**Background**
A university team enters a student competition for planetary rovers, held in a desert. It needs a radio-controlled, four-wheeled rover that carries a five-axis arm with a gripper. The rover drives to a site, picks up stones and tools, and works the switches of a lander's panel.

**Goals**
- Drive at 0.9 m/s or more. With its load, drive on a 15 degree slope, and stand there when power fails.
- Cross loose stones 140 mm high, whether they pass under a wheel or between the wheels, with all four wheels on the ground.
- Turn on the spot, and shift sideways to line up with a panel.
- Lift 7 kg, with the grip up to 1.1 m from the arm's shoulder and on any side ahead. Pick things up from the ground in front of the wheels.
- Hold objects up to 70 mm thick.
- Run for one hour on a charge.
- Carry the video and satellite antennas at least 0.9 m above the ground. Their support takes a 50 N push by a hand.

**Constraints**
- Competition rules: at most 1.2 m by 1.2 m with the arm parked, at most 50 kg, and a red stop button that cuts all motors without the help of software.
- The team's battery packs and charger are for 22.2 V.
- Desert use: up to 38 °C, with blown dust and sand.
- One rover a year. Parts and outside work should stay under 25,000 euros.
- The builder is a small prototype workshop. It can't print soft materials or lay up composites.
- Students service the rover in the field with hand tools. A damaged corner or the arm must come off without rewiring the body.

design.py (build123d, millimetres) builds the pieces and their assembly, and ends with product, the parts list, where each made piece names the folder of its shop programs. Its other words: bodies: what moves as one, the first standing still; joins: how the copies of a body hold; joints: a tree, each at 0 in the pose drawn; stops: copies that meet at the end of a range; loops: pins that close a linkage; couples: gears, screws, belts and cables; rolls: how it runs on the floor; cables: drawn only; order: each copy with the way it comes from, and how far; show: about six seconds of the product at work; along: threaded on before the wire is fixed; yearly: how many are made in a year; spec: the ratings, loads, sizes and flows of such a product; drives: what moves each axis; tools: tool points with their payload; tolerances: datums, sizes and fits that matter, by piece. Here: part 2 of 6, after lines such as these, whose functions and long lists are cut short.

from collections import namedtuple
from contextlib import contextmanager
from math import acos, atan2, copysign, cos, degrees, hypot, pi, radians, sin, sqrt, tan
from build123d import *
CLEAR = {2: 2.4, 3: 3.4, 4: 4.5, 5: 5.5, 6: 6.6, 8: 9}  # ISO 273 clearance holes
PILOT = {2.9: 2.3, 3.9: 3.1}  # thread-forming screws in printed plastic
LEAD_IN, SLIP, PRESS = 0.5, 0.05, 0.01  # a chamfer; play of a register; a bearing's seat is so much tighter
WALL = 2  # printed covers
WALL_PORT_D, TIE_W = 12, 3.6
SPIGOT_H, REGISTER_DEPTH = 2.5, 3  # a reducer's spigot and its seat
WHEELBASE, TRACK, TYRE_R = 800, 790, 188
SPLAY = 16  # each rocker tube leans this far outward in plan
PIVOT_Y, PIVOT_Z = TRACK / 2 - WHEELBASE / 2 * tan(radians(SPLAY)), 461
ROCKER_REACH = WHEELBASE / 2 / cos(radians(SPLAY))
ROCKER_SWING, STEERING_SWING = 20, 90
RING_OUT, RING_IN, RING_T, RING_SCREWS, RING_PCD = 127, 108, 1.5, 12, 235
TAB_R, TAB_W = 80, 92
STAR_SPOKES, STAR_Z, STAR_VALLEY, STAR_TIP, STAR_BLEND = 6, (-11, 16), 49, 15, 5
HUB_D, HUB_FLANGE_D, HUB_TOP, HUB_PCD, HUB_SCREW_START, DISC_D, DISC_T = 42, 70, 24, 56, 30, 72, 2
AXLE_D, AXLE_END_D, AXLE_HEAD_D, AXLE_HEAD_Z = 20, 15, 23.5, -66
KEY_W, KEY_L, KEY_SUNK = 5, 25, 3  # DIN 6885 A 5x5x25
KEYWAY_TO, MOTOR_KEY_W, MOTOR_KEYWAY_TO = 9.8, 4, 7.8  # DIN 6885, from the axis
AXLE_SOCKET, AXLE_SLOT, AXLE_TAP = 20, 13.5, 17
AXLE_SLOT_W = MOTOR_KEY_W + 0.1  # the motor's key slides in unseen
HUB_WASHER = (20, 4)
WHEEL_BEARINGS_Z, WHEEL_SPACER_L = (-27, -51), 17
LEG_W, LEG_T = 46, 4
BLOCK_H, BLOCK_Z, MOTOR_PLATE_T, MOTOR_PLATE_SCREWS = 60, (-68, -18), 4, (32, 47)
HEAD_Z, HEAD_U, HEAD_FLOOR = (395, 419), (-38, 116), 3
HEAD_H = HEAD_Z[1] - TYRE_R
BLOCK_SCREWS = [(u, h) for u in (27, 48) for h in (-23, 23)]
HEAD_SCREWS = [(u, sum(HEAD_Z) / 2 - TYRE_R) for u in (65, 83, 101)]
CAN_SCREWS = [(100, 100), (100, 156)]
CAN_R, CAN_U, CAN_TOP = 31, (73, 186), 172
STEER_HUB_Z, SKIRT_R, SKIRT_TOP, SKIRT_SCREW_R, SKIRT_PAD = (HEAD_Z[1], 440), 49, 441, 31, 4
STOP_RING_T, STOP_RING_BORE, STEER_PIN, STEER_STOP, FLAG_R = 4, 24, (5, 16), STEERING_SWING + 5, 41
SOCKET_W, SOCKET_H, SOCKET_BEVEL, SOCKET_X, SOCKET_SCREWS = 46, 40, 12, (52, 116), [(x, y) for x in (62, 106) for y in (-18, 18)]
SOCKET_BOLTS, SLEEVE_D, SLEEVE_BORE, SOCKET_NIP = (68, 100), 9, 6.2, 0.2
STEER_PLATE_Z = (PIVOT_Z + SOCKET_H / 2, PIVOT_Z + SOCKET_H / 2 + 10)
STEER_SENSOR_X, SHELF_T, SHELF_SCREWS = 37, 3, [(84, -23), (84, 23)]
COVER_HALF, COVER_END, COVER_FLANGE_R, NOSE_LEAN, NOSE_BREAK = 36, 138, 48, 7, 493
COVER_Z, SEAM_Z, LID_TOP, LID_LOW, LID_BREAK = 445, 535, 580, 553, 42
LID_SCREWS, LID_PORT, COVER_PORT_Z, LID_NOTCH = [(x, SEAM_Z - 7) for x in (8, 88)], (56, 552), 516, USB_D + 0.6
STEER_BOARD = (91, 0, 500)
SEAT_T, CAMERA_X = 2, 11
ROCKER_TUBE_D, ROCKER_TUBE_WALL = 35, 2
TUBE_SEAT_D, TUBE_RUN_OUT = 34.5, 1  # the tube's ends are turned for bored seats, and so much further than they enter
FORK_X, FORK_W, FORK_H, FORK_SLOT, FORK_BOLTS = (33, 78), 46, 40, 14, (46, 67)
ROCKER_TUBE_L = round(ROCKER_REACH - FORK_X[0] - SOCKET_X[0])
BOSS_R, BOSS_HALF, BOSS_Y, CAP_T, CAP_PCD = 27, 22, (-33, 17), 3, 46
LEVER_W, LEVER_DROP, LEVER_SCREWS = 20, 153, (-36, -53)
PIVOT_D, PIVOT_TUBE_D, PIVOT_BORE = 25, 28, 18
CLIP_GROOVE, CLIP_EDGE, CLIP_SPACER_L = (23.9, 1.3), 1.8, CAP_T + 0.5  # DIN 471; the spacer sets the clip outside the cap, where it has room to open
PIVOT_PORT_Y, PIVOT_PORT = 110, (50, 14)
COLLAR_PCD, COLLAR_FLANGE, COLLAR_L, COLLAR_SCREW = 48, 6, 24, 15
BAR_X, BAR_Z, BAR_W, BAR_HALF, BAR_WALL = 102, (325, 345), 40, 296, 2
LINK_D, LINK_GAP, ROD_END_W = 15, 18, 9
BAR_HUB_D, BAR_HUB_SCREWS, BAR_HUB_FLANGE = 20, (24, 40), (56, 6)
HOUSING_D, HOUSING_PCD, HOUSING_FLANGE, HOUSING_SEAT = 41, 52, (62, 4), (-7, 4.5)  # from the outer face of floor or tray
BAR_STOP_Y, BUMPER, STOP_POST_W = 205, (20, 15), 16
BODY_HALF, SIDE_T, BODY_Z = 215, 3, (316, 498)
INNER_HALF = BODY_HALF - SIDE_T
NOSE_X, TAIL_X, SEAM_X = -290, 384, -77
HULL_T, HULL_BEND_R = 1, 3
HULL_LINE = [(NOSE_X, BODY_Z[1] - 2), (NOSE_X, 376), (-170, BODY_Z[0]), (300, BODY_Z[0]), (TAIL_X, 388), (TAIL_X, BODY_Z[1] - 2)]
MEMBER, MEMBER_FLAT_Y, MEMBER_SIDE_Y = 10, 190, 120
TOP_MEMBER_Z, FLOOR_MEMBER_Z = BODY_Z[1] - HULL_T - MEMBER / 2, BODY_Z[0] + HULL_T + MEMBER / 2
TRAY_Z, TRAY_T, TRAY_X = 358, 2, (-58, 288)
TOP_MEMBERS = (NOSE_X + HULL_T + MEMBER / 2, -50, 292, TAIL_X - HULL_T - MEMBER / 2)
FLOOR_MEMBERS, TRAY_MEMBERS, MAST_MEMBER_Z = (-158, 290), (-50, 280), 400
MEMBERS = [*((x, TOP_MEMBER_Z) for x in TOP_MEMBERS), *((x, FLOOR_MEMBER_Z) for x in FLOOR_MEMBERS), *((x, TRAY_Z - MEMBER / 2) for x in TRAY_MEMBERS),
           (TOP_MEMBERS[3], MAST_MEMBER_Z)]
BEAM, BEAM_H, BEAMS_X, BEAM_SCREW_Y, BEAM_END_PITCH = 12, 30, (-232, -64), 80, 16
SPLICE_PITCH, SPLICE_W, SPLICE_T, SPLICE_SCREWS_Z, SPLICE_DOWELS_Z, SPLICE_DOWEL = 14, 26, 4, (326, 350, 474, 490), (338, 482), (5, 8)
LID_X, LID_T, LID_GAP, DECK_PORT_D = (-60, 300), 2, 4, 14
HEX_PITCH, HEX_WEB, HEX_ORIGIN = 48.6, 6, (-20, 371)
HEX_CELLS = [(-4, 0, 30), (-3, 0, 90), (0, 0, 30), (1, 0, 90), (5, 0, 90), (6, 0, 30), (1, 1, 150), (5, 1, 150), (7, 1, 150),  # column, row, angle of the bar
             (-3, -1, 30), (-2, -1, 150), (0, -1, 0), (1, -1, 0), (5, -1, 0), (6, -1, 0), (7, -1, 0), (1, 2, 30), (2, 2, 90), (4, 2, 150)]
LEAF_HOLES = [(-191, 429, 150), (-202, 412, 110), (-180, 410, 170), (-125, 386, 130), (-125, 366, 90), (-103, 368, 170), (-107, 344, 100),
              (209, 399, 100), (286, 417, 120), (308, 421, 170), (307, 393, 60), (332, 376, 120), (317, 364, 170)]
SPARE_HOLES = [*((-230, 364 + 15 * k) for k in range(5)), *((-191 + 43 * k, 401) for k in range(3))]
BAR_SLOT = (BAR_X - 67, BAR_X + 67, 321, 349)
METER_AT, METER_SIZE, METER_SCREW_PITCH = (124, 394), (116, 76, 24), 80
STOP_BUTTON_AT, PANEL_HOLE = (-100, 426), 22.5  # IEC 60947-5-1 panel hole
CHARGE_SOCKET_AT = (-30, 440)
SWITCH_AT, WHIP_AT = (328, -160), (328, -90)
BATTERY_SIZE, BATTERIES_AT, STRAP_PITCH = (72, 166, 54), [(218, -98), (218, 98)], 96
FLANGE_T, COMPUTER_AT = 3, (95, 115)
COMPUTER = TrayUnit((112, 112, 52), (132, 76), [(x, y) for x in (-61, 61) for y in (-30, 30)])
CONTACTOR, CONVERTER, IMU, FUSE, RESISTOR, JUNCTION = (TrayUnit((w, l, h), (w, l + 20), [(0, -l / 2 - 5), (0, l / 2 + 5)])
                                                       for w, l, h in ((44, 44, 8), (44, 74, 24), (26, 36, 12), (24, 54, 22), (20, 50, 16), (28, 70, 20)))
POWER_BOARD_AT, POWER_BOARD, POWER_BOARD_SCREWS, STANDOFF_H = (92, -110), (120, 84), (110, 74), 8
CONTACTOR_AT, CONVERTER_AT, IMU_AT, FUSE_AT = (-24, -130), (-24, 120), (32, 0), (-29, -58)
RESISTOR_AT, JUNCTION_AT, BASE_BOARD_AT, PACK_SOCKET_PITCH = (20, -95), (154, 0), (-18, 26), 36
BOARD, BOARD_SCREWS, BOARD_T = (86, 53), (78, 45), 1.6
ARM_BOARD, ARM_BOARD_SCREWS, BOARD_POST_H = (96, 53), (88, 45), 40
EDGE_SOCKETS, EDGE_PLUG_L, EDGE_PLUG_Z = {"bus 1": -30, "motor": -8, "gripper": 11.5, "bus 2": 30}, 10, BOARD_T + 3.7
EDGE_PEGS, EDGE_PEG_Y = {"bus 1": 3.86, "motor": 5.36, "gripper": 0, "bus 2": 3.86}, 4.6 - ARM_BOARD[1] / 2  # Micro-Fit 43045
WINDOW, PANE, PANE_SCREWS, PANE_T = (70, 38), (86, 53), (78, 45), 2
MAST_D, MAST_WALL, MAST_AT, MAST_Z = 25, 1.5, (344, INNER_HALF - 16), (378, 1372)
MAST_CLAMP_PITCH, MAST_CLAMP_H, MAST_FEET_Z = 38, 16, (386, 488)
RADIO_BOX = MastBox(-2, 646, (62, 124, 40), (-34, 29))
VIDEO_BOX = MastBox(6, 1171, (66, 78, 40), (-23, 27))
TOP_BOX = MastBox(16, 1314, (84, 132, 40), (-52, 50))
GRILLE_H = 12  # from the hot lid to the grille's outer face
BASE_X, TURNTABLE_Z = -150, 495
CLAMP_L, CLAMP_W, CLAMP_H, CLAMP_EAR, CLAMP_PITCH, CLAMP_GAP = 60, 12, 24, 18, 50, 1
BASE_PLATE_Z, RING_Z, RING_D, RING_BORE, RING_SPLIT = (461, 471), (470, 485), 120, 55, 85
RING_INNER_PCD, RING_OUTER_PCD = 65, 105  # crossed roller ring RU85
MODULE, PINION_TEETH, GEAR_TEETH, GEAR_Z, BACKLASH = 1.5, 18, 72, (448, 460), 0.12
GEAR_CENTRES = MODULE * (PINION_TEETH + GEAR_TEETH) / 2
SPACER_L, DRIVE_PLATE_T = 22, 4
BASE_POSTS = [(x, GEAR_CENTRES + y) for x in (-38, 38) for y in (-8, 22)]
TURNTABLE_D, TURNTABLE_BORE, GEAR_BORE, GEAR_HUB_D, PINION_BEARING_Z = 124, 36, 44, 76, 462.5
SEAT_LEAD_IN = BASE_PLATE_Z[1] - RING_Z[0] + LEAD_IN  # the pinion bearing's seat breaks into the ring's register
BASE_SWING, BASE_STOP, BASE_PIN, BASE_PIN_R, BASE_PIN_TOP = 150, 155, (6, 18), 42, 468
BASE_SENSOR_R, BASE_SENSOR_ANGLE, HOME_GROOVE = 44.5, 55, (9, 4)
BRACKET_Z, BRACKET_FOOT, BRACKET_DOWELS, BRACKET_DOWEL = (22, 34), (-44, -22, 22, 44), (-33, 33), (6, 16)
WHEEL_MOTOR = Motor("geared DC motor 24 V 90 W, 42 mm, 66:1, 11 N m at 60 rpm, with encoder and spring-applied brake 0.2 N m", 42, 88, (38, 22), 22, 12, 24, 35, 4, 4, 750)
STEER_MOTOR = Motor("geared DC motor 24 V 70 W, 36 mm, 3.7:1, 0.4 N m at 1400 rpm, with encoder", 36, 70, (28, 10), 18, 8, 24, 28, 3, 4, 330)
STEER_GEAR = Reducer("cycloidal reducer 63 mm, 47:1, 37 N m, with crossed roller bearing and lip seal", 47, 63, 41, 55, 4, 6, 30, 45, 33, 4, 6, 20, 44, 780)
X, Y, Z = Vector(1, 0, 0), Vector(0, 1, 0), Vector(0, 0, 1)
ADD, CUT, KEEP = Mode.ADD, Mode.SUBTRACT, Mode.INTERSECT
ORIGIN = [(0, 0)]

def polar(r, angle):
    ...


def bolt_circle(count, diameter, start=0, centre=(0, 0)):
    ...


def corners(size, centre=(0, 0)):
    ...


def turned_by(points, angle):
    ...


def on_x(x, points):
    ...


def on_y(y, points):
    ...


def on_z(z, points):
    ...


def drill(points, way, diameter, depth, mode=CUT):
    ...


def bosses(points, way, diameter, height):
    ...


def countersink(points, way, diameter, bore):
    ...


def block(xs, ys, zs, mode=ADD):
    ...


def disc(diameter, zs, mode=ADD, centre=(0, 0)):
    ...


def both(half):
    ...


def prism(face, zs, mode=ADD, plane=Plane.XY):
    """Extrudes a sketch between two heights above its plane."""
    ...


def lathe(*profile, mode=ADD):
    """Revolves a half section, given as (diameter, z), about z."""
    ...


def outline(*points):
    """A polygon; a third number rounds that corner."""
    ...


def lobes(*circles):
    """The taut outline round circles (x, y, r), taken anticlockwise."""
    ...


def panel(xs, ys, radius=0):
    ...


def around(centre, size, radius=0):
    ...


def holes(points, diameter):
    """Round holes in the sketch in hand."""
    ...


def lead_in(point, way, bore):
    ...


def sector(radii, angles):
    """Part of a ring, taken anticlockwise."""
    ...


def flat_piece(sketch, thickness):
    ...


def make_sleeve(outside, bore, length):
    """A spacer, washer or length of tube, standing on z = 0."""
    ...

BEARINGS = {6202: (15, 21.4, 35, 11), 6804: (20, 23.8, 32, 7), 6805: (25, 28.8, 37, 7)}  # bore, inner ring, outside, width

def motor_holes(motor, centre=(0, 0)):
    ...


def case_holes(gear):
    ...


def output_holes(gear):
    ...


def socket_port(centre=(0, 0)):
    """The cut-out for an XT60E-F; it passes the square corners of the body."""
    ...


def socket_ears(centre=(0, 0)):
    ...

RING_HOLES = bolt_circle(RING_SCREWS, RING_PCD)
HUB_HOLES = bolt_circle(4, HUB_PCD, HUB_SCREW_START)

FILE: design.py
def make_rim_ring(tab):
    with BuildSketch() as ring:
        Circle(RING_OUT)
        Circle(RING_IN, mode=CUT)
        if tab:
            add(outline((TAB_R, -TAB_W / 2, 3), (RING_IN + 2, -TAB_W / 2), (RING_IN + 2, TAB_W / 2), (TAB_R, TAB_W / 2, 3)))
        holes(RING_HOLES, CLEAR[4])
    return flat_piece(ring, RING_T)


def make_hub_disc():
    with BuildSketch() as washer:
        Circle(DISC_D / 2)
        holes(ORIGIN, HUB_D + 0.5)
        holes(HUB_HOLES, CLEAR[5])
    return flat_piece(washer, DISC_T)


def make_wheel_hub():
    nose, back, seat = WHEEL_BEARINGS_Z[0] + BEARINGS[6804][3], BLOCK_Z[1] + 1, STAR_Z[0]
    with BuildPart() as hub:
        lathe((AXLE_END_D + 1, nose), (AXLE_HEAD_D, nose), (AXLE_HEAD_D, back), (HUB_FLANGE_D, back), (HUB_FLANGE_D, seat), (HUB_D, seat),
              (HUB_D, HUB_TOP - 1), (HUB_D - 2, HUB_TOP), (AXLE_END_D, HUB_TOP), (AXLE_END_D, nose + LEAD_IN))
        block((0, KEYWAY_TO), both(KEY_W / 2), (nose, HUB_TOP), CUT)
        drill(on_z(seat, HUB_HOLES), -Z, 5, seat - back)
    return hub.part


def make_hub_washer():
    return make_sleeve(HUB_WASHER[0], CLEAR[6], HUB_WASHER[1])


def make_wheel_axle():
    shoulder, step, end = WHEEL_BEARINGS_Z[1], WHEEL_BEARINGS_Z[0] + BEARINGS[6804][3] - 0.5, HUB_TOP - 1
    with BuildPart() as axle:
        lathe((0, AXLE_HEAD_Z), (AXLE_HEAD_D, AXLE_HEAD_Z), (AXLE_HEAD_D, shoulder), (AXLE_D, shoulder), (AXLE_D, step - LEAD_IN), (AXLE_D - 1, step),
              (AXLE_END_D - 0.02, step), (AXLE_END_D - 0.02, end - LEAD_IN), (AXLE_END_D - 1.02, end), (0, end))
        drill([(0, 0, AXLE_HEAD_Z)], Z, WHEEL_MOTOR.shaft, AXLE_SOCKET)
        countersink([(0, 0, AXLE_HEAD_Z)], Z, WHEEL_MOTOR.shaft + 1, WHEEL_MOTOR.shaft)
        drill([(0, 0, end)], -Z, 6, AXLE_TAP)
        with BuildSketch(Plane.YZ.offset(AXLE_END_D / 2 - KEY_SUNK)):  # keyseat for the hub
            SlotOverall(KEY_L, KEY_W, rotation=90)
        extrude(amount=KEY_W, mode=CUT)
        with BuildSketch(Plane.YZ.offset(4)):  # slot that takes the motor's key
            with Locations((0, AXLE_HEAD_Z)):
                SlotOverall(2 * AXLE_SLOT, AXLE_SLOT_W, rotation=90)
        extrude(amount=AXLE_HEAD_D / 2, mode=CUT)
    return axle.part


# ---------------------------------------------------------------- leg

def leg_points(x, spots):
    return [(x, h, -u) for u, h in spots]


def make_bearing_block():
    outside, lip = BEARINGS[6804][2], WHEEL_BEARINGS_Z[0] + BEARINGS[6804][3]
    with BuildPart() as housing:
        block(both(LEG_W / 2), both(BLOCK_H / 2), BLOCK_Z)
        drill([(0, h, BLOCK_Z[0]) for h in both(BLOCK_H / 2 + 1.5)], Z, 22, BLOCK_Z[1] - BLOCK_Z[0])  # flutes save weight
        disc(outside, (BLOCK_Z[0], lip), CUT)
        disc(outside - 4, BLOCK_Z, CUT)
        countersink([(0, 0, BLOCK_Z[0])], Z, outside + 2 * LEAD_IN, outside)
        drill(on_z(BLOCK_Z[0], corners(MOTOR_PLATE_SCREWS)), Z, 4, 10)
        for side in (-1, 1):
            drill(leg_points(side * LEG_W / 2, BLOCK_SCREWS), X * -side, 4, 11)
    return housing.part


def make_wheel_inner_spacer():
    return make_sleeve(AXLE_HEAD_D, AXLE_D + 0.2, WHEEL_SPACER_L)


def make_wheel_outer_spacer():
    return make_sleeve(BEARINGS[6804][2] - 0.1, 28.5, WHEEL_SPACER_L)


def make_motor_plate():
    with BuildPart() as plate:
        with BuildSketch():
            RectangleRounded(LEG_W - 1, BLOCK_H, 3)
            holes(ORIGIN, WHEEL_MOTOR.pilot)
            holes(motor_holes(WHEEL_MOTOR) + corners(MOTOR_PLATE_SCREWS), CLEAR[4])
        extrude(amount=MOTOR_PLATE_T)
        countersink(on_z(MOTOR_PLATE_T, motor_holes(WHEEL_MOTOR)), -Z, 9, CLEAR[4])
        lead_in((0, 0, 0), Z, WHEEL_MOTOR.pilot)
    return plate.part


def make_leg_plate():
    front, back, foot = -BLOCK_Z[1], -BLOCK_Z[0], BLOCK_H / 2
    with BuildSketch() as plate:
        add(outline((front, -foot, 4), (back, -foot, 4), (back, foot + 4, 8), (130, 84, 40), (134, 170, 80), (HEAD_U[1], HEAD_H, 5),
                    (55, HEAD_H, 4), (55, HEAD_H - 28, 10), (70, 160, 60), (58, 92, 50), (front, foot + 6, 10)))
        holes(BLOCK_SCREWS + CAN_SCREWS, CLEAR[4])
        holes(HEAD_SCREWS, CLEAR[5])
    return flat_piece(plate, LEG_T)


def make_leg_head():
    """On the steering axis; +y is inboard."""
    with BuildPart() as head:
        prism(outline((-LEG_W / 2, HEAD_U[0], 6), (LEG_W / 2, HEAD_U[0], 6), (LEG_W / 2, HEAD_U[1]), (-LEG_W / 2, HEAD_U[1])), HEAD_Z)
        prism(panel(both(14), (40, HEAD_U[1] - 5), 7), (HEAD_Z[0] + HEAD_FLOOR, HEAD_Z[1]), CUT)
        disc(STEER_GEAR.pilot, HEAD_Z, CUT)
        countersink([(0, 0, HEAD_Z[1])], -Z, STEER_GEAR.pilot + 2 * LEAD_IN, STEER_GEAR.pilot)
        drill(on_z(HEAD_Z[0], output_holes(STEER_GEAR)), Z, CLEAR[4], 24)
        drill(on_z(HEAD_Z[0], output_holes(STEER_GEAR)), Z, 8, 4.5)
        drill(on_z(HEAD_Z[1], [(0, y) for y in both(SKIRT_SCREW_R)]), -Z, 4, 11)
        for side in (-1, 1):
            drill([(side * LEG_W / 2, u, h + TYRE_R) for u, h in HEAD_SCREWS], X * -side, 5, 9)
    return head.part


def make_motor_can():
    side = Plane((0, 0, 0), x_dir=(0, 0, -1), z_dir=(1, 0, 0))
    half, shoulder = LEG_W / 2 - 0.2, BLOCK_H / 2
    egg = lambda w: lobes((0, 0, CAN_R - w), (half - 6, shoulder - 6, 6 - w), (6 - half, shoulder - 6, 6 - w))
    with BuildPart() as can:
        prism(egg(0), (-CAN_U[1], -CAN_U[0]))
        chamfer(can.faces().sort_by(Axis.Z)[0].edges(), 2)
        prism(outline((CAN_U[0], 20), (CAN_U[1] - 5, 20), (CAN_U[1] - 5, 32), (126, 78, 20), (126, CAN_TOP), (CAN_U[0], CAN_TOP)), both(half), plane=side)
        prism(egg(WALL), (WALL - CAN_U[1], -CAN_U[0]), CUT)
        prism(outline((CAN_U[0] + WALL, 15), (CAN_U[1] - 8, 15), (CAN_U[1] - 8, 31), (126 - WALL, 76.5, 20), (126 - WALL, CAN_TOP - WALL), (CAN_U[0] + WALL, CAN_TOP - WALL)), both(half - WALL), CUT, side)
        prism(around((0, 92), (14, 44), 6.9), (-145, -115), CUT)  # cable slot
        drill(on_z(-CAN_U[0], corners(MOTOR_PLATE_SCREWS)), -Z, 8, 4)
        for way in (-1, 1):
            bosses(leg_points(way * half, CAN_SCREWS), X * -way, 10, 12)
            drill(leg_points(way * half, CAN_SCREWS), X * -way, PILOT[3.9], 12)
    return can.part


# ---------------------------------------------------------------- steering unit

STOP_RING_Z, STEER_SENSOR_Z = STEER_HUB_Z[1] - STOP_RING_T, STEER_HUB_Z[1] + 1


def make_steering_hub():
    (low, high), pilot, collar = STEER_HUB_Z, STEER_GEAR.pilot, STOP_RING_BORE - 0.1
    rim = high - 0.2  # the screws clamp the stop ring, not its collar
    with BuildPart() as hub:
        lathe((12, low - 3), (pilot - 1.05, low - 3), (pilot - 0.05, low - 2.5), (pilot - 0.05, low), (STEER_GEAR.out_d, low), (STEER_GEAR.out_d, STOP_RING_Z), (collar, STOP_RING_Z), (collar, rim),
              (pilot + 1, rim), (pilot, rim - LEAD_IN), (pilot, high - 4), (12, high - 4))
        drill(on_z(STOP_RING_Z, output_holes(STEER_GEAR)), -Z, CLEAR[4], high - low)
    return hub.part


def make_stop_ring():
    """Turns with the leg; turned over, it suits the other hand. The ends of its inner sector meet a pin in the reducer's case.
    Its outer sector lies under the home sensor on one half of the range only."""
    reach, pin_r, pin = STEER_GEAR.d / 2, STEER_GEAR.pcd / 2, SPLAY + 180
    with BuildSketch() as ring:
        Circle(STEER_GEAR.out_d / 2)
        add(sector((STEER_GEAR.out_d / 2 - 1, reach), (pin + STEER_STOP - 360, pin - STEER_STOP)))
        for side in (-1, 1):
            add(Rot(0, 0, pin + side * STEER_STOP) * panel((pin_r - 5, reach), both(STEER_PIN[0] / 2)), mode=CUT)
        add(sector((reach, FLAG_R), (SPLAY, SPLAY + STEER_STOP + 5)) + sector((reach - 1, FLAG_R), (SPLAY, SPLAY + 70)))
        holes(ORIGIN, STOP_RING_BORE)
        holes(output_holes(STEER_GEAR), CLEAR[4])
    return flat_piece(ring, STOP_RING_T)


def make_steering_skirt():
    eight = lambda r: outline(*((*point, 14) for point in bolt_circle(8, 2 * r / cos(radians(22.5)), 22.5)))
    apron = lambda w: outline((w - 36, 30), (w - 36, HEAD_U[0] + 8), (w - 24, HEAD_U[0] - 5 + w), (24 - w, HEAD_U[0] - 5 + w), (36 - w, HEAD_U[0] + 8), (36 - w, 30))
    recess = outline((-9, HEAD_Z[1] + 3), (9, HEAD_Z[1] + 3), (13, SKIRT_TOP), (-13, SKIRT_TOP))
    screws = [(0, y) for y in both(SKIRT_SCREW_R)]
    with BuildPart() as skirt:
        prism(eight(SKIRT_R), (HEAD_Z[1], SKIRT_TOP))
        chamfer(skirt.faces().sort_by(Axis.Z)[-1].edges(), 5)
        for k in range(8):
            prism(recess, (SKIRT_R - 2, SKIRT_R + 1), CUT, Plane.XZ.rotated((0, 0, 45 * k)))
        prism(eight(SKIRT_R - 5), (HEAD_Z[1], SKIRT_TOP - 6), CUT)
        disc(2 * FLAG_R + 2, (HEAD_Z[1], SKIRT_TOP), CUT)
        block(both(SKIRT_R - 2), (-12, 30), (HEAD_Z[1], HEAD_Z[1] + WALL))
        prism(apron(0), (HEAD_Z[0], HEAD_Z[1] + WALL))
        prism(apron(WALL), HEAD_Z, CUT)
        block(both(12.5), (HEAD_U[0] - 6, HEAD_U[0]), (HEAD_Z[0], HEAD_Z[1] - 2), CUT)
        bosses(on_z(HEAD_Z[1], screws), Z, 13, SKIRT_PAD)
        disc(STEER_GEAR.out_d + 2, (HEAD_Z[1], SKIRT_TOP), CUT)
        drill(on_z(HEAD_Z[1], screws), Z, CLEAR[4], SKIRT_PAD)
    return skirt.part


def make_steering_plate():
    """The motor's pilot and the reducer's register lie on one axis. Four screws draw the socket against it, and the socket's sleeves enter it."""
    bolts = [(x, 0) for x in SOCKET_BOLTS]
    with BuildPart() as plate:
        with BuildSketch():
            add(lobes((0, 0, 33), (SOCKET_X[1] - 4, -26, 4), (SOCKET_X[1] - 4, 26, 4)))
            holes(ORIGIN, STEER_MOTOR.pilot)
            holes(motor_holes(STEER_MOTOR), CLEAR[3])
            holes(case_holes(STEER_GEAR), CLEAR[4])
            holes([(STEER_SENSOR_X, 0)], 8)
            holes(bolts, 6)
            holes(SOCKET_SCREWS, CLEAR[5])
            holes(SHELF_SCREWS, 4)
        extrude(amount=STEER_PLATE_Z[1] - STEER_PLATE_Z[0])
        disc(STEER_GEAR.spigot, (0, REGISTER_DEPTH), CUT)
        lead_in((0, 0, 0), Z, STEER_GEAR.spigot)
        drill(on_z(0, bolts), Z, SLEEVE_D, REGISTER_DEPTH)
    return plate.part


def make_tube_socket():
    """Along z from the tube's end; the bolts lie along x, and the steering plate on the -x face. Every face is milled."""
    length, x, y = SOCKET_X[1] - SOCKET_X[0], SOCKET_H / 2, SOCKET_W / 2
    with BuildPart() as socket:
        prism(outline((-x, -y), (x - SOCKET_BEVEL, -y), (x, SOCKET_BEVEL - y), (x, y - SOCKET_BEVEL), (x - SOCKET_BEVEL, y), (-x, y)), (0, length))
        disc(TUBE_SEAT_D, (0, length), CUT)
        lead_in((0, 0, length), -Z, TUBE_SEAT_D)
        drill([(x, 0, along - SOCKET_X[0]) for along in SOCKET_BOLTS], -X, SLEEVE_D, SOCKET_H)
        drill([(-x, across, along - SOCKET_X[0]) for along, across in SOCKET_SCREWS], X, 5, 9.5)
    return socket.part


def make_socket_sleeve():
    """Pins socket, tube and plate together in reamed holes, and bears the bolt's pull once the socket is nipped onto the tube."""
    d, length = SLEEVE_D - 0.02, SOCKET_H + REGISTER_DEPTH - SOCKET_NIP
    with BuildPart() as sleeve:
        lathe((SLEEVE_BORE, 0), (d, 0), (d, length - 0.3), (d - 0.6, length), (SLEEVE_BORE, length))
    return sleeve.part


def cover_plan(inset, z):
    """Above NOSE_BREAK the round end leans in."""
    nose, corner = max(z - NOSE_BREAK, 0) * tan(radians(NOSE_LEAN)), COVER_HALF - 6
    return lobes((nose, 0, COVER_HALF - inset), (COVER_END - 6, -corner, 6 - inset), (COVER_END - 6, corner, 6 - inset))


def cover_body(inset, *heights, mode=ADD):
    loft([Pos(0, 0, z) * cover_plan(inset, z) for z in heights], ruled=True, mode=mode)


def make_steering_cover():
    shelf, posts = STEER_PLATE_Z[1], corners(BOARD_SCREWS, STEER_BOARD)
    with BuildPart() as cover:
        prism(lobes((0, 0, COVER_FLANGE_R), (56, 8 - COVER_HALF, 7.5), (56, COVER_HALF - 8, 7.5)), (COVER_Z, COVER_Z + 13))
        chamfer(cover.faces().sort_by(Axis.Z)[-1].edges(), 4)
        cover_body(0, COVER_Z, NOSE_BREAK, SEAM_Z)
        cover_body(WALL, COVER_Z, NOSE_BREAK, SEAM_Z, mode=CUT)
        block((STEER_SENSOR_X - 4, COVER_END - 1), both(COVER_HALF - 1), (shelf, shelf + SHELF_T))
        bosses(on_z(shelf, posts), Z, 7, STEER_BOARD[2] - shelf)
        drill(on_z(STEER_BOARD[2], posts), -Z, PILOT[2.9], 11)
        drill([(STEER_SENSOR_X, 0, shelf)], Z, 17, SHELF_T)
        drill(on_z(shelf, SHELF_SCREWS), Z, CLEAR[4], SHELF_T)
        drill([(x, 0, shelf) for x in SOCKET_BOLTS], Z, 8, SHELF_T)  # room for the tips of the tube's bolts
        drill(on_z(shelf, SOCKET_SCREWS), Z, 10, SHELF_T)  # and for the heads of the socket's screws
        prism(around((0, PIVOT_Z - 20), (ROCKER_TUBE_D + 2, ROCKER_TUBE_D + 42), 18.4), (COVER_END - 4, COVER_END), CUT, Plane.YZ)
        drill([(COVER_END, 0, COVER_PORT_Z)], -X, 12.5, WALL)
        drill(on_y(COVER_HALF, LID_SCREWS), -Y, CLEAR[3], 2 * COVER_HALF)
    return cover.part


def make_steering_lid(camera):
    roof = lambda w: outline((-50, SEAM_Z - 20), (COVER_END + 5, SEAM_Z - 20), (COVER_END + 5, LID_LOW - w), (LID_BREAK, LID_TOP - w, 20), (-50, LID_TOP - w))
    with BuildPart() as room:
        prism(cover_plan(WALL + 2, SEAM_Z), (SEAM_Z - 4, SEAM_Z + 2))
        cover_body(WALL, SEAM_Z + 2, LID_TOP + 1)
        prism(roof(WALL), both(50), KEEP, Plane.XZ)
    with BuildPart() as lid:
        cover_body(0, SEAM_Z, LID_TOP + 1)
        prism(roof(0), both(50), KEEP, Plane.XZ)
        fillet([edge for edge in lid.edges() if edge.bounding_box().min.Z > SEAM_Z + 5], 2)
        prism(cover_plan(WALL + 0.3, SEAM_Z), (SEAM_Z - 3, SEAM_Z + 1))  # lip
        add(room.part, mode=CUT)
        for side in (-1, 1):
            for x, z in LID_SCREWS:
                block((x - 3.5, x + 3.5), (side * (COVER_HALF - WALL - 0.3), side * (COVER_HALF - 10)), (z - 4, SEAM_Z + 2))
            bosses(on_y(side * (COVER_HALF - 1), socket_ears(LID_PORT)), Y * -side, 7, 7)
        drill(on_y(COVER_HALF, LID_SCREWS + socket_ears(LID_PORT)), -Y, PILOT[2.9], 2 * COVER_HALF)
        prism(socket_port(LID_PORT), both(50), CUT, Plane.XZ)
        prism(around((LID_PORT[0], SEAM_Z), (LID_NOTCH, 2 * LID_NOTCH), 2), both(50), CUT, Plane.XZ)  # the lead of the wheel's brake and encoder lies in this notch
        if camera:
            disc(CLEAR[6], (LID_TOP - WALL, LID_TOP), CUT, (CAMERA_X, 0))
    return lid.part


def make_camera_seat(outboard):
    """A blue cap under the camera; it reaches lower on its outboard side, which is +y or -y."""
    hem, top = 516, LID_TOP + SEAT_T
    with BuildPart() as seat:
        cover_body(-1.7, hem, top)
        fillet(seat.faces().sort_by(Axis.Z)[-1].edges(), 2)
        cover_body(-0.3, hem, LID_TOP, mode=CUT)
        block((CAMERA_X + 24, 150), both(50), (hem, top), CUT)
        prism(outline((-45, 560), (-2, 519), (14, 536), (19, 576), (45, 576), (45, 510), (-45, 510)), (0, -50 * outboard), CUT, Plane.XZ)
        prism(outline((-45, 560), (-24, 570), (-10, 553), (14, 576), (45, 576), (45, 510), (-45, 510)), (0, 50 * outboard), CUT, Plane.XZ)
        disc(CLEAR[6], (LID_TOP, top), CUT, (CAMERA_X, 0))
        drill(on_y(0, LID_SCREWS[:1]), Y * outboard, 7, 50)
    return seat.part


# ---------------------------------------------------------------- rocker and differential

def along_fork(end, distance, across=0):
    """A point of the front (end = -1) or rear fork; across counts inboard."""
    x, y = turned_by([(distance, across)], -SPLAY)[0]
    return end * x, y


def fork_way(end, distance, across):
    return Vector(*along_fork(end, distance, across), 0)


CAP_HOLES = bolt_circle(4, CAP_PCD, 45)


def make_rocker_hub():
    half, seat = FORK_W / 2, BEARINGS[6805][2]
    meets = lambda across, y: (across * cos(radians(SPLAY)) - y) / sin(radians(SPLAY))
    wing = lambda end: [(*along_fork(end, meets(-half, BOSS_Y[0]), -half), 20), (*along_fork(end, FORK_X[1], -half), 2), (*along_fork(end, FORK_X[1], -FORK_SLOT / 2), 1),
                        (*along_fork(end, FORK_X[0] + 3, -FORK_SLOT / 2), 6.5), (*along_fork(end, FORK_X[0] + 3, FORK_SLOT / 2), 6.5),
                        (*along_fork(end, FORK_X[1], FORK_SLOT / 2), 1), (*along_fork(end, FORK_X[1], half), 2), along_fork(end, meets(half, BOSS_Y[1]), half)]
    with BuildPart() as hub:
        prism(outline(*wing(1), *wing(-1)[::-1]), both(BOSS_R))
        for end in (-1, 1):
            for side in (-1, 1):
                block((end * BOSS_HALF, end * 100), both(60), (side * FORK_H / 2, side * BOSS_R), CUT)
            drill([fork_way(end, FORK_X[0], 0)], fork_way(end, 1, 0), TUBE_SEAT_D, 50)
            lead_in(fork_way(end, FORK_X[1], 0), fork_way(end, -1, 0), TUBE_SEAT_D)
            drill([fork_way(end, bolt, -half) for bolt in FORK_BOLTS], fork_way(end, 0, 1), CLEAR[5], FORK_W)
        drill([(0, BOSS_Y[0] - 5, 0)], Y, seat, 60)
        for y, way in zip(BOSS_Y, (Y, -Y)):
            countersink([(0, y, 0)], way, seat + 2 * LEAD_IN, seat)
            drill(on_y(y, CAP_HOLES), way, 4, 11)
    return hub.part


PIVOT_SPACER_L = BOSS_Y[1] - BOSS_Y[0] - 2 * BEARINGS[6805][3]


def make_pivot_inner_spacer():
    return make_sleeve(28.5, PIVOT_D + 0.2, PIVOT_SPACER_L)


def make_clip_spacer():
    return make_sleeve(28.5, PIVOT_D + 0.2, CLIP_SPACER_L)


def make_pivot_outer_spacer():
    return make_sleeve(BEARINGS[6805][2] - 0.1, 33.5, PIVOT_SPACER_L)


def make_pivot_cap():
    with BuildSketch() as cap:
        Circle(BOSS_R + 1)
        add(panel(both(14), (LEVER_SCREWS[1] - 8, 0), 3))
        holes(ORIGIN, 34)
        holes(CAP_HOLES, CLEAR[4])
        holes([(0, z) for z in LEVER_SCREWS], 5.1)  # reamed: the screws work in shear
    return flat_piece(cap, CAP_T)


def make_lever():
    """Seen along the rover: x is inboard, y is up from the pivot."""
    half, gap, foot, neck = LEVER_W / 2, ROD_END_W / 2 + 0.05, -LEVER_DROP - 11, LEVER_SCREWS[1] - 9
    with BuildPart() as lever:
        prism(outline((BOSS_Y[0], -BOSS_R), (BOSS_Y[0], neck, 2), (-half, neck, 5), (-half, foot + 44, 5), (-half - 3, foot + 38, 5), (-half - 3, foot, 2), (-gap, foot), (-gap, foot + 27, 4.2), (gap, foot + 27, 4.2),
                      (gap, foot), (half + 3, foot, 2), (half + 3, foot + 38, 5), (half, foot + 44, 5), (half, neck, 4.5), (BOSS_Y[1], neck, 2), (BOSS_Y[1], -BOSS_R)), both(half))
        for x, way in zip(BOSS_Y, (X, -X)):
            drill([(x, y, 0) for y in LEVER_SCREWS], way, 5, 13)
        drill([(-half - 3, -LEVER_DROP, 0)], X, 6.1, half + 3)
        drill([(half + 3, -LEVER_DROP, 0)], -X, 6, half + 3)
    return lever.part


def make_rocker_tube():
    """Along z from the fork's end."""
    r, bore, turned = ROCKER_TUBE_D / 2, ROCKER_TUBE_D - 2 * ROCKER_TUBE_WALL, TUBE_SEAT_D - SLIP
    end = lambda seat: [(bore, 0), (turned - 2 * LEAD_IN, 0), (turned, LEAD_IN), (turned, seat[1] - seat[0] + TUBE_RUN_OUT), (ROCKER_TUBE_D, seat[1] - seat[0] + 2 * TUBE_RUN_OUT)]
    with BuildPart() as tube:
        lathe(*end(FORK_X), *((d, ROCKER_TUBE_L - z) for d, z in end(SOCKET_X)[::-1]))
        drill([(0, r, bolt - FORK_X[0]) for bolt in FORK_BOLTS], -Y, CLEAR[5], 2 * r)
        drill([(r, 0, ROCKER_REACH - FORK_X[0] - bolt) for bolt in SOCKET_BOLTS], -X, SLEEVE_D, 2 * r)
    return tube.part


PIVOT_SHOULDER, PIVOT_CLIP = PIVOT_Y - BOSS_Y[1], PIVOT_Y - BOSS_Y[0] + CLIP_SPACER_L
PIVOT_END = PIVOT_CLIP + CLIP_GROOVE[1] + CLIP_EDGE


def make_pivot_axle():
    """Along z; hollow, for the rockers' cables."""
    end, (groove, width) = PIVOT_END, CLIP_GROOVE
    half = [(PIVOT_TUBE_D, PIVOT_SHOULDER), (PIVOT_D, PIVOT_SHOULDER), (PIVOT_D, PIVOT_CLIP), (groove, PIVOT_CLIP), (groove, PIVOT_CLIP + width),
            (PIVOT_D, PIVOT_CLIP + width), (PIVOT_D, end - LEAD_IN), (PIVOT_D - 1, end), (PIVOT_BORE, end)]
    with BuildPart() as axle:
        lathe(*half, *((d, -z) for d, z in half[::-1]))
        with BuildSketch(Plane.YZ):
            with Locations(*[(0, z) for z in both(PIVOT_PORT_Y)]):
                SlotOverall(*PIVOT_PORT, rotation=90)
        extrude(amount=PIVOT_TUBE_D / 2, mode=CUT)
        drill([(0, PIVOT_TUBE_D / 2, z) for z in both(BODY_HALF + COLLAR_SCREW)], -Y, 5, PIVOT_TUBE_D / 2)
    return axle.part


def make_axle_collar():
    bore = PIVOT_TUBE_D + 0.1
    with BuildPart() as collar:
        lathe((bore, 0), (58, 0), (58, COLLAR_FLANGE), (38, COLLAR_FLANGE), (38, COLLAR_L - 1), (36, COLLAR_L), (bore + 1, COLLAR_L), (bore, COLLAR_L - LEAD_IN))
        drill(on_z(0, bolt_circle(4, COLLAR_PCD, 45)), Z, 4, COLLAR_FLANGE)
        drill([(0, 19, COLLAR_SCREW)], -Y, CLEAR[5], 19)
    return collar.part


def make_link():
    length = BAR_X - 2 * LINK_GAP
    with BuildPart() as link:
        lathe((0, 0), (LINK_D - 3, 0), (LINK_D, 1.5), (LINK_D, length - 1.5), (LINK_D - 3, length), (0, length))
        drill([(0, 0, 0)], Z, 6, 24)
        drill([(0, 0, length)], -Z, 6, 24)
    return link.part


BAR_H = BAR_Z[1] - BAR_Z[0]
BAR_CELLS = [around((x, 0), (BAR_W / 2 - 1.5 * BAR_WALL, BAR_H - 2 * BAR_WALL)) for x in both(BAR_W / 4 - BAR_WALL / 4)]


def make_cross_bar():
    """A twin-cell section along z; y is up."""
    with BuildPart() as bar:
        with BuildSketch():
            Rectangle(BAR_W, BAR_H)
            add(BAR_CELLS, mode=CUT)
        extrude(amount=BAR_HALF, both=True)
        drill([(0, BAR_H / 2, 0)], -Y, BAR_HUB_D, BAR_H)
        drill(on_y(BAR_H / 2, corners(BAR_HUB_SCREWS)), -Y, CLEAR[4], BAR_H)
        drill([(0, BAR_H / 2, z) for z in both(PIVOT_Y)], -Y, CLEAR[6], BAR_H)
        drill(on_y(-BAR_H / 2, corners(BAR_HUB_SCREWS)), Y, 8.5, BAR_WALL)  # screws and spacers bear on the top wall only
        drill([(0, -BAR_H / 2, z) for z in both(PIVOT_Y)], Y, 10, BAR_H - BAR_WALL)
    return bar.part


def make_bar_hub():
    """A trunnion through the bar, from z = 0 at its underside. Its bearings lie in the floor and in the tray, 42 apart,
    so that the lower one bears 1.3 kN of its 3.75 with 7 kg at full reach."""
    (journal, _, _, width), shank, (flange, thick) = BEARINGS[6202], BAR_HUB_D - 0.05, BAR_HUB_FLANGE
    low, high = BODY_Z[0] - HOUSING_SEAT[1] - BAR_Z[0], TRAY_Z + TRAY_T + HOUSING_SEAT[1] - BAR_Z[0]
    with BuildPart() as hub:
        lathe((0, low), (journal - 1, low), (journal + PRESS, low + LEAD_IN), (journal + PRESS, low + width), (shank - 1, low + width), (shank, low + width + LEAD_IN), (shank, BAR_H), (flange, BAR_H),
              (flange, BAR_H + thick), (shank, BAR_H + thick), (shank, high - width), (journal, high - width), (journal, high - LEAD_IN), (journal - 1, high), (0, high))
        drill(on_z(BAR_H + thick, corners(BAR_HUB_SCREWS)), -Z, 4, thick)
    return hub.part


def housing_holes(centre=(0, 0)):
    return bolt_circle(4, HOUSING_PCD, 45, centre)


def make_bar_housing():
    """Its flange lies on the outer face of floor or tray, at z = 0."""
    seat, (mouth, lip), (flange, thick), spigot = BEARINGS[6202][2] - PRESS, HOUSING_SEAT, HOUSING_FLANGE, HOUSING_D - 0.2
    with BuildPart() as housing:
        lathe((seat + 1, mouth), (spigot - 1, mouth), (spigot, mouth + LEAD_IN), (spigot, 0), (flange, 0), (flange, thick), (HOUSING_D, thick), (HOUSING_D, lip + 2),
              (seat - 5, lip + 2), (seat - 5, lip), (seat, lip), (seat, mouth + LEAD_IN))
        drill(on_z(0, housing_holes()), Z, 4, thick)
    return housing.part


POST_Z = (BODY_Z[0] + HULL_T, TRAY_Z)

def make_rod_end_spacer():
    length = BAR_Z[1] - BAR_WALL - (PIVOT_Z - LEVER_DROP) - ROD_END_W / 2
    with BuildPart() as spacer:
        lathe((6.2, 0), (8.5, 0), (9.9, 3), (9.9, length), (6.2, length))
    return spacer.part


def make_stop_post():
    """Stands between floor and tray; its buffer faces +x, square to the bar at the end of its swing."""
    half, height = STOP_POST_W / 2, POST_Z[1] - POST_Z[0]
    with BuildPart() as post:
        block(both(half), both(half), (0, height))
        drill([(0, 0, 0)], Z, 4, 10)
        drill([(0, 0, height)], -Z, 4, 12)
        drill([(half, 0, sum(BAR_Z) / 2 - POST_Z[0])], -X, 6, STOP_POST_W)
    return post.part


# ---------------------------------------------------------------- body

BEAM_Z = BASE_PLATE_Z[0] - BEAM_H / 2
BEAM_END_HOLES = [(x, BEAM_Z + dz) for x in BEAMS_X for dz in both(BEAM_END_PITCH / 2)]
SPLICE_HOLES, SPLICE_DOWELS = ([(SEAM_X + dx, z) for z in heights for dx in both(SPLICE_PITCH / 2)] for heights in (SPLICE_SCREWS_Z, SPLICE_DOWELS_Z))
COLLAR_HOLES = bolt_circle(4, COLLAR_PCD, 45, (0, PIVOT_Z))
METER_HOLES = [(METER_AT[0] + dx, METER_AT[1]) for dx in both(METER_SCREW_PITCH / 2)]
MAST_FOOT_HOLES = [(MAST_AT[0] + dx, z) for z in MAST_FEET_Z for dx in both(MAST_CLAMP_PITCH / 2)]
SIDE_SCREWS = MEMBERS + SPLICE_HOLES + COLLAR_HOLES


def side_pattern():
    """Hexagons of a lattice, each halved by a bar, kept clear of the edges and the screws."""
    with BuildSketch() as cell:
        RegularPolygon((HEX_PITCH - HEX_WEB) / 2, 6, major_radius=False, rotation=30)
    with BuildSketch() as pattern:
        for column, row, angle in HEX_CELLS:
            centre = (HEX_ORIGIN[0] + (column + row / 2) * HEX_PITCH, HEX_ORIGIN[1] + row * HEX_PITCH * sin(radians(60)))
            add(Pos(*centre) * (cell.sketch - Rot(0, 0, angle) * around((0, 0), (60, HEX_WEB - 1))))
        add(outline((-218, 356), (-170, 329), (296, 329), (372, 393), (372, 482), (-218, 482)), mode=KEEP)
        add(panel((BAR_SLOT[0] - 6, BAR_SLOT[1] + 6), (300, BAR_SLOT[3] + 6)), mode=CUT)
        holes(MEMBERS + METER_HOLES, 15)
    return [face for face in pattern.sketch.faces() if face.area > 60]


def make_side_panel(rear):
    """Left and right are alike, so each has the holes for the meter and the mast."""
    top = BODY_Z[1]
    shape = outline((SEAM_X + 0.25, BODY_Z[0]), (*HULL_LINE[3], 4), (*HULL_LINE[4], 4), (TAIL_X, top, 2), (SEAM_X + 0.25, top)) if rear else \
        outline((NOSE_X, top, 2), (*HULL_LINE[1], 4), (*HULL_LINE[2], 4), (SEAM_X - 0.25, BODY_Z[0]), (SEAM_X - 0.25, top))
    with BuildSketch() as side:
        add(shape)
        add(side_pattern(), mode=CUT)
        add(outline((-160, 432), (-117, 407), (-90, 423), (-90, 470), (-160, 470)), mode=CUT)
        add(panel((SEAM_X - 2.5, SEAM_X + 2.5), (358, 470), 2), mode=CUT)
        add(panel(BAR_SLOT[:2], BAR_SLOT[2:], 2), mode=CUT)
        with Locations(*[Pos(x, z) * Rot(0, 0, angle) for x, z, angle in LEAF_HOLES]):
            SlotOverall(12, 7, mode=CUT)
        holes(SIDE_SCREWS + SPARE_HOLES + METER_HOLES + MAST_FOOT_HOLES, CLEAR[4])
        holes(BEAM_END_HOLES, CLEAR[5])
        holes(SPLICE_DOWELS, SPLICE_DOWEL[0])
        holes([(0, PIVOT_Z)], PIVOT_TUBE_D + 1)
        holes([(METER_AT[0], METER_AT[1] + 14)], 10)
    return flat_piece(side, SIDE_T)


def make_splice():
    """Behind the whole seam: two dowels and four screws in each panel carry the arm's shear and moment across it."""
    with BuildSketch() as splice:
        add(panel((SEAM_X - SPLICE_W / 2, SEAM_X + SPLICE_W / 2), (SPLICE_SCREWS_Z[0] - 6, SPLICE_SCREWS_Z[-1] + 6), 2))
        add(around((BEAMS_X[1], BEAM_Z), (BEAM + 2, BEAM_H + 4), 1), mode=CUT)
        holes(SPLICE_HOLES, 4)
        holes(SPLICE_DOWELS, SPLICE_DOWEL[0])
    return flat_piece(splice, SPLICE_T)


def make_cross_member():
    with BuildPart() as member:
        block(both(MEMBER / 2), both(INNER_HALF), both(MEMBER / 2))
        for side in (-1, 1):
            drill([(0, side * INNER_HALF, 0)], Y * -side, 4, 12)
        drill([(0, y, MEMBER / 2) for y in both(MEMBER_FLAT_Y)], -Z, 4, MEMBER)
        drill([(MEMBER / 2, y, 0) for y in both(MEMBER_SIDE_Y)], -X, 4, MEMBER)
    return member.part


def make_arm_beam():
    with BuildPart() as beam:
        block(both(BEAM / 2), both(INNER_HALF), both(BEAM_H / 2))
        for side in (-1, 1):
            drill([(0, side * INNER_HALF, z) for z in both(BEAM_END_PITCH / 2)], Y * -side, 5, 12)
        drill([(0, y, BEAM_H / 2) for y in both(BEAM_SCREW_Y)], -Z, 6, 14)
        drill([(BEAM / 2, 26 * k, 0) for k in range(-7, 8) if abs(26 * abs(k) - BEAM_SCREW_Y) > 20], -X, 18, BEAM)
    return beam.part


def bar_angle(swing):
    """How far the cross bar turns when the left rocker swings; the link keeps its length."""
    pin = Vector(-LEVER_DROP * sin(radians(swing)), -PIVOT_Y, LEVER_DROP * (1 - cos(radians(swing))))
    angle = 0
    for _ in range(20):
        gap = (Vector(BAR_X + PIVOT_Y * sin(angle), -PIVOT_Y * cos(angle), 0) - pin).length - BAR_X
        angle -= gap / PIVOT_Y
    return degrees(angle)


def stop_post_place(swing, turn):
    angle = bar_angle(swing)
    return Pos(BAR_X, 0, 0) * Rot(0, 0, angle + turn) * Pos(copysign((BAR_W + STOP_POST_W) / 2 + BUMPER[1], angle), -BAR_STOP_Y, 0) * Rot(0, 0, 180 * (angle > 0))


STOP_POSTS = [(swing, stop_post_place(swing, turn)) for swing in both(ROCKER_SWING) for turn in (0, 180)]
STOP_POST_HOLES = [(place.position.X, place.position.Y) for _, place in STOP_POSTS]
HULL_HALF = INNER_HALF - 0.5
FLOOR_HOLES = [(x, y) for x in FLOOR_MEMBERS for y in both(MEMBER_FLAT_Y)]
NOSE_HOLES, TAIL_HOLES = ([(y, z) for z in heights for y in both(MEMBER_SIDE_Y)] for heights in ([TOP_MEMBER_Z], [TOP_MEMBER_Z, MAST_MEMBER_Z]))


def make_hull():
    """Nose, floor and tail in one folded sheet."""
    line = [Vector(point) for point in HULL_LINE]
    normals = [Z.cross((b - a).normalized()) for a, b in zip(line, line[1:])]
    inner = [point + (a + b) * (HULL_T / (1 + a.dot(b))) for point, a, b in zip(line, normals[:1] + normals, normals + normals[-1:])]
    bent = lambda points, r: [(p.X, p.Y, r * (0 < k < len(points) - 1)) for k, p in enumerate(points)]
    with BuildPart() as hull:
        prism(outline(*bent(line, HULL_BEND_R + HULL_T), *bent(inner, HULL_BEND_R)[::-1]), both(HULL_HALF), plane=Plane.XZ)
        drill(on_z(BODY_Z[0], FLOOR_HOLES + STOP_POST_HOLES + housing_holes((BAR_X, 0))), Z, CLEAR[4], HULL_T)
        drill([(BAR_X, 0, BODY_Z[0])], Z, HOUSING_D, HULL_T)
        drill(on_x(NOSE_X, NOSE_HOLES), X, CLEAR[4], HULL_T)
        drill(on_x(TAIL_X, TAIL_HOLES), -X, CLEAR[4], HULL_T)
        drill(on_x(TAIL_X, [STOP_BUTTON_AT]), -X, PANEL_HOLE, HULL_T)
        prism(socket_port(CHARGE_SOCKET_AT), (TAIL_X - HULL_T, TAIL_X), CUT, Plane.YZ)
        drill(on_x(TAIL_X, socket_ears(CHARGE_SOCKET_AT)), -X, CLEAR[3], HULL_T)
    return hull.part


def deck_holes(*members):
    return [(x, y) for x in members for y in both(MEMBER_FLAT_Y)]


DECK_PORTS = [(-105, y) for y in both(185)]


def make_front_deck():
    """One half; the other is the same piece turned over."""
    with BuildSketch() as deck:
        add(panel((NOSE_X, TOP_MEMBERS[1] + 8), (0.25, HULL_HALF), 2))
        holes([(BASE_X, 0)], TURNTABLE_D + 4)
        holes(deck_holes(*TOP_MEMBERS[:2]), CLEAR[4])
        holes(DECK_PORTS, DECK_PORT_D)
    return flat_piece(deck, HULL_T)


def make_rear_deck():
    with BuildSketch() as deck:
        add(panel((TOP_MEMBERS[2] - 8, TAIL_X), both(HULL_HALF), 2))
        add(panel((MAST_AT[0] - 26, MAST_AT[0] + 26), (MAST_AT[1] - 26, BODY_HALF + 10), 6), mode=CUT)
        holes(deck_holes(*TOP_MEMBERS[2:]), CLEAR[4])
        holes([SWITCH_AT], PANEL_HOLE)
        holes([WHIP_AT], CLEAR[6])
    return flat_piece(deck, HULL_T)


def make_deck_lid():
    with BuildSketch() as lid:
        add(panel(LID_X, both(BODY_HALF), 8))
        holes(deck_holes(*TOP_MEMBERS[1:3]), CLEAR[4])
    return flat_piece(lid, LID_T)


pair_at = lambda centre, pitch: [(centre[0], centre[1] + y) for y in both(pitch / 2)]
STRAP_HOLES = [(x + dx, y) for x, y in BATTERIES_AT for dx in both(STRAP_PITCH / 2)]
TRAY_UNITS = {"Contactor": (CONTACTOR, CONTACTOR_AT), "Converter": (CONVERTER, CONVERTER_AT), "Brake resistor": (RESISTOR, RESISTOR_AT), "Main fuse": (FUSE, FUSE_AT),
              "Computer": (COMPUTER, COMPUTER_AT), "Inertial sensor": (IMU, IMU_AT), "Battery junction": (JUNCTION, JUNCTION_AT)}
UNIT_HOLES = [(at[0] + x, at[1] + y) for unit, at in TRAY_UNITS.values() for x, y in unit.screws]
POWER_BOARD_POSTS, BASE_BOARD_POSTS = corners(POWER_BOARD_SCREWS, POWER_BOARD_AT), corners(BOARD_SCREWS[::-1], BASE_BOARD_AT)


def make_tray():
    with BuildSketch() as tray:
        add(panel(TRAY_X, both(INNER_HALF - 4), 6))
        holes(STRAP_HOLES + UNIT_HOLES, 5.4)
        holes(deck_holes(*TRAY_MEMBERS) + STOP_POST_HOLES + housing_holes((BAR_X, 0)), CLEAR[4])
        holes(POWER_BOARD_POSTS + BASE_BOARD_POSTS, CLEAR[3])
        holes([(BAR_X, 0)], HOUSING_D)
        add([around(BASE_BOARD_AT, (32, 62), 8), *(around((BAR_X, y), (130, 26), 8) for y in both(184))], mode=CUT)
        add([around((x, y + dy), (50, 56), 8) for x, y in BATTERIES_AT for dy in both(42)] + [around(COMPUTER_AT, (70, 70), 8), around(POWER_BOARD_AT, (84, 50), 8)], mode=CUT)
    return flat_piece(tray, TRAY_T)


def make_battery_strap():
    """A hoop over the pack, with a finger down each of its ends."""
    width, length, height = BATTERY_SIZE
    with BuildPart() as strap:
        block(both(width / 2 + 3.3), both(12), (0, height + 3))
        block(both(10), both(length / 2 + 3.3), (height - 20, height + 3))
        block(both(STRAP_PITCH / 2 + 7), both(12), (0, 4))
        block(both(width / 2 + 0.3), both(length / 2 + 0.3), (0, height), CUT)
        drill(on_z(0, [(x, 0) for x in both(STRAP_PITCH / 2)]), Z, CLEAR[4], 4)
    return strap.part


def make_board(size, screws):
    with BuildSketch() as board:
        RectangleRounded(*size, 2)
        holes(corners(screws), 3.2)
    return flat_piece(board, BOARD_T)


def make_arm_board():
    """The edge sockets snap into it by their pegs."""
    with BuildPart() as board:
        add(make_board(ARM_BOARD, ARM_BOARD_SCREWS))
        drill([(EDGE_SOCKETS[socket] + x, EDGE_PEG_Y, 0) for socket, half in EDGE_PEGS.items() for x in set(both(half))], Z, 3, BOARD_T)
    return board.part


def make_window():
    with BuildSketch() as pane:
        RectangleRounded(*PANE, 3)
        holes(corners(PANE_SCREWS), CLEAR[3])
    return flat_piece(pane, PANE_T)


# ---------------------------------------------------------------- mast

def make_mast():
    return make_sleeve(MAST_D, MAST_D - 2 * MAST_WALL, MAST_Z[1] - MAST_Z[0])


def mast_saddle():
    half = MAST_CLAMP_PITCH / 2 + 6
    with BuildSketch() as saddle:
        add(outline((-half, CLAMP_GAP / 2), (half, CLAMP_GAP / 2), (half, MAST_CLAMP_H), (-half, MAST_CLAMP_H)))
        holes(ORIGIN, MAST_D)
    return saddle.sketch


def make_mast_clamp(hole):
    """Half a clamp round a tube along z; its back is at y = MAST_CLAMP_H. As a foot it is tapped through."""
    with BuildPart() as clamp:
        prism(mast_saddle(), both(CLAMP_W / 2))
        drill([(x, 0, 0) for x in both(MAST_CLAMP_PITCH / 2)], Y, hole, MAST_CLAMP_H)
    return clamp.part


WHIP_SEATS = [(-1, 1), (1, 1), (-1, -1)]
VENT_AT = (-8, VIDEO_BOX.size[1] / 2, -28)


def whip_seat(side, up):
    return Vector(side * (VIDEO_BOX.size[0] / 2 + 7), up * (VIDEO_BOX.size[1] / 2 - 9), -14), Vector(side, up, 0).normalized()


def box_clamp_holes(box):
    return [(x - box.x, y) for y in box.clamps for x in both(MAST_CLAMP_PITCH / 2)]


def box_lid_holes(box):
    return corners((box.size[0] - 9, box.size[1] - 9))


def make_mast_box(box):
    """Its face toward the mast is z = 0; the lid closes its back."""
    width, height, depth = box.size
    with BuildPart() as shell:
        prism(around((0, 0), box.size, 4), (-depth, 0))
        if box is VIDEO_BOX:
            for point, way in (whip_seat(*seat) for seat in WHIP_SEATS):
                bosses([point], -way, 13, 18)
        prism(around((0, 0), (width - 2 * WALL, height - 2 * WALL), 2), (-depth, -WALL), CUT)
        bosses(on_z(-depth, box_lid_holes(box)), Z, 7.5, depth - 1)
        for y in box.clamps:
            prism(mast_saddle(), both(CLAMP_W / 2), plane=Plane((-box.x, y, MAST_CLAMP_H), x_dir=X, z_dir=Y))
        drill(on_z(-depth, box_lid_holes(box)), Z, PILOT[2.9], 11)
        drill(on_z(MAST_CLAMP_H, box_clamp_holes(box)), -Z, PILOT[3.9], 14)
        drill([(0, -height / 2, -16)], Y, WALL_PORT_D, WALL)
        if box is VIDEO_BOX:
            for point, way in (whip_seat(*seat) for seat in WHIP_SEATS):
                drill([point], -way, 7, 20)
            drill([VENT_AT], -Y, 12.5, WALL)
        if box is TOP_BOX:
            drill([(x, height / 2, -depth / 2) for x in (0, 12)], -Y, CLEAR[6], WALL)
        if box is RADIO_BOX:
            drill([(-width / 2, 4, -20)], X, 12.5, WALL)
    return shell.part


def make_mast_lid(box):
    """The heat sink of the box's radio module, which is screwed to it on thermal paste."""
    with BuildSketch() as lid:
        add(around((0, 0), box.size, 4))
        holes(box_lid_holes(box), CLEAR[3])
        holes(pair_at((0, 0), 30), CLEAR[3])
    return flat_piece(lid, LID_T)


def make_mast_grille(box):
    """Keeps hands off the hot lid and its edge; air rises behind it, through slots in its lower and upper walls.
    It is drawn where it sits on the box."""
    width, height, depth = box.size
    lid, columns = -depth - LID_T, (width - 16) // 8
    plan = lambda w: around((0, 0), (width + 0.6 + 2 * w, height + 0.6 + 2 * w), 4.3 + w)
    with BuildPart() as grille:
        prism(plan(WALL), (lid - GRILLE_H, -depth))
        prism(plan(0), (lid - GRILLE_H + WALL, -depth), CUT)
        bosses(on_z(lid, box_lid_holes(box)), -Z, 11, GRILLE_H)
        with Locations((0, 0, lid - GRILLE_H)), GridLocations(8, 20, columns, (height - 4) // 20):
            Box(5, 16, 3 * WALL, mode=CUT)
        with Locations((0, 0, lid - 6.5)), GridLocations(8, 0, columns, 1):
            Box(5, 2 * height, 5, mode=CUT)
        drill(on_z(lid, box_lid_holes(box)), -Z, CLEAR[3], GRILLE_H)
        if box is TOP_BOX:
            drill([(0, height, -depth / 2)], -Y, 46, height / 2)  # room for the satellite antenna's foot
    return grille.part


def make_radio_plug():
    """The radio's blue network plug; it points along +z from the wall of the box."""
    with BuildPart() as plug:
        disc(12, (-6, 0))
        prism(around((0, 0), (28, 18), 3), (0, 36))
    return plug.part


# ---------------------------------------------------------------- arm base, on the first axis

BEAM_HOLES = [(x - BASE_X, y) for x in BEAMS_X for y in both(BEAM_SCREW_Y)]
BASE_MOTOR_Z, BASE_SENSOR_Z = BASE_PLATE_Z[0] - SPACER_L - DRIVE_PLATE_T, GEAR_Z[0] - 1
BASE_SENSOR, BASE_PIN_TRACK = polar(BASE_SENSOR_R, BASE_SENSOR_ANGLE), BASE_PIN_R + BASE_PIN[0] / 2 + 1
TURRET_HOLES = bolt_circle(8, RING_INNER_PCD, 22.5)
TABLE_HOLES = [(x, y) for x, y in TURRET_HOLES if y > -BRACKET_Z[0]]  # the other two lie under the bracket
FOOT_HOLES, FOOT_DOWELS = ([(x, -sum(BRACKET_Z) / 2) for x in places] for places in (BRACKET_FOOT, BRACKET_DOWELS))


def make_base_plate():
    """The slewing ring's register and the seat of the pinion's bearing are bored in one set-up, which fixes the gears' centres.
    A lug in the middle opening stops the turret's pin."""
    (under, over), track, seat = BASE_PLATE_Z, BASE_PIN_TRACK, BEARINGS[6804][2] - PRESS
    with BuildSketch() as opening:
        Circle(GEAR_HUB_D / 2 + 1)
        add(sector((1, track), both(BASE_STOP)))
        add([Rot(0, 0, angle) * panel((0, track), both(BASE_PIN[0] / 2)) & Face(Wire.make_circle(track)) for angle in both(BASE_STOP)])
    with BuildPart() as plate:
        with BuildSketch():
            add(panel((BEAMS_X[0] - BASE_X - BEAM / 2, BEAMS_X[1] - BASE_X + BEAM / 2), (-88, 98), 6))
            add(opening.sketch, mode=CUT)
            holes([(0, GEAR_CENTRES)], seat - 4)
            holes(bolt_circle(8, RING_OUTER_PCD, 22.5), 5)
            holes(BASE_POSTS, 4)
            holes(BEAM_HOLES, CLEAR[6])
            add([around((0, -73), (124, 16), 7), around((-74, 0), (16, 124), 7), around((76, 0), (20, 124), 7), *(around((x, 80), (22, 22), 7) for x in both(60))], mode=CUT)
        extrude(amount=over - under)
        disc(RING_D + SLIP, (RING_Z[0] - under, over - under), CUT)
        disc(2 * track, (BASE_PIN_TOP + 1 - under, over - under), CUT)
        disc(seat, (PINION_BEARING_Z - under, over - under), CUT, (0, GEAR_CENTRES))
        countersink([(0, GEAR_CENTRES, over - under)], -Z, seat + 2 * SEAT_LEAD_IN, seat)
    return plate.part
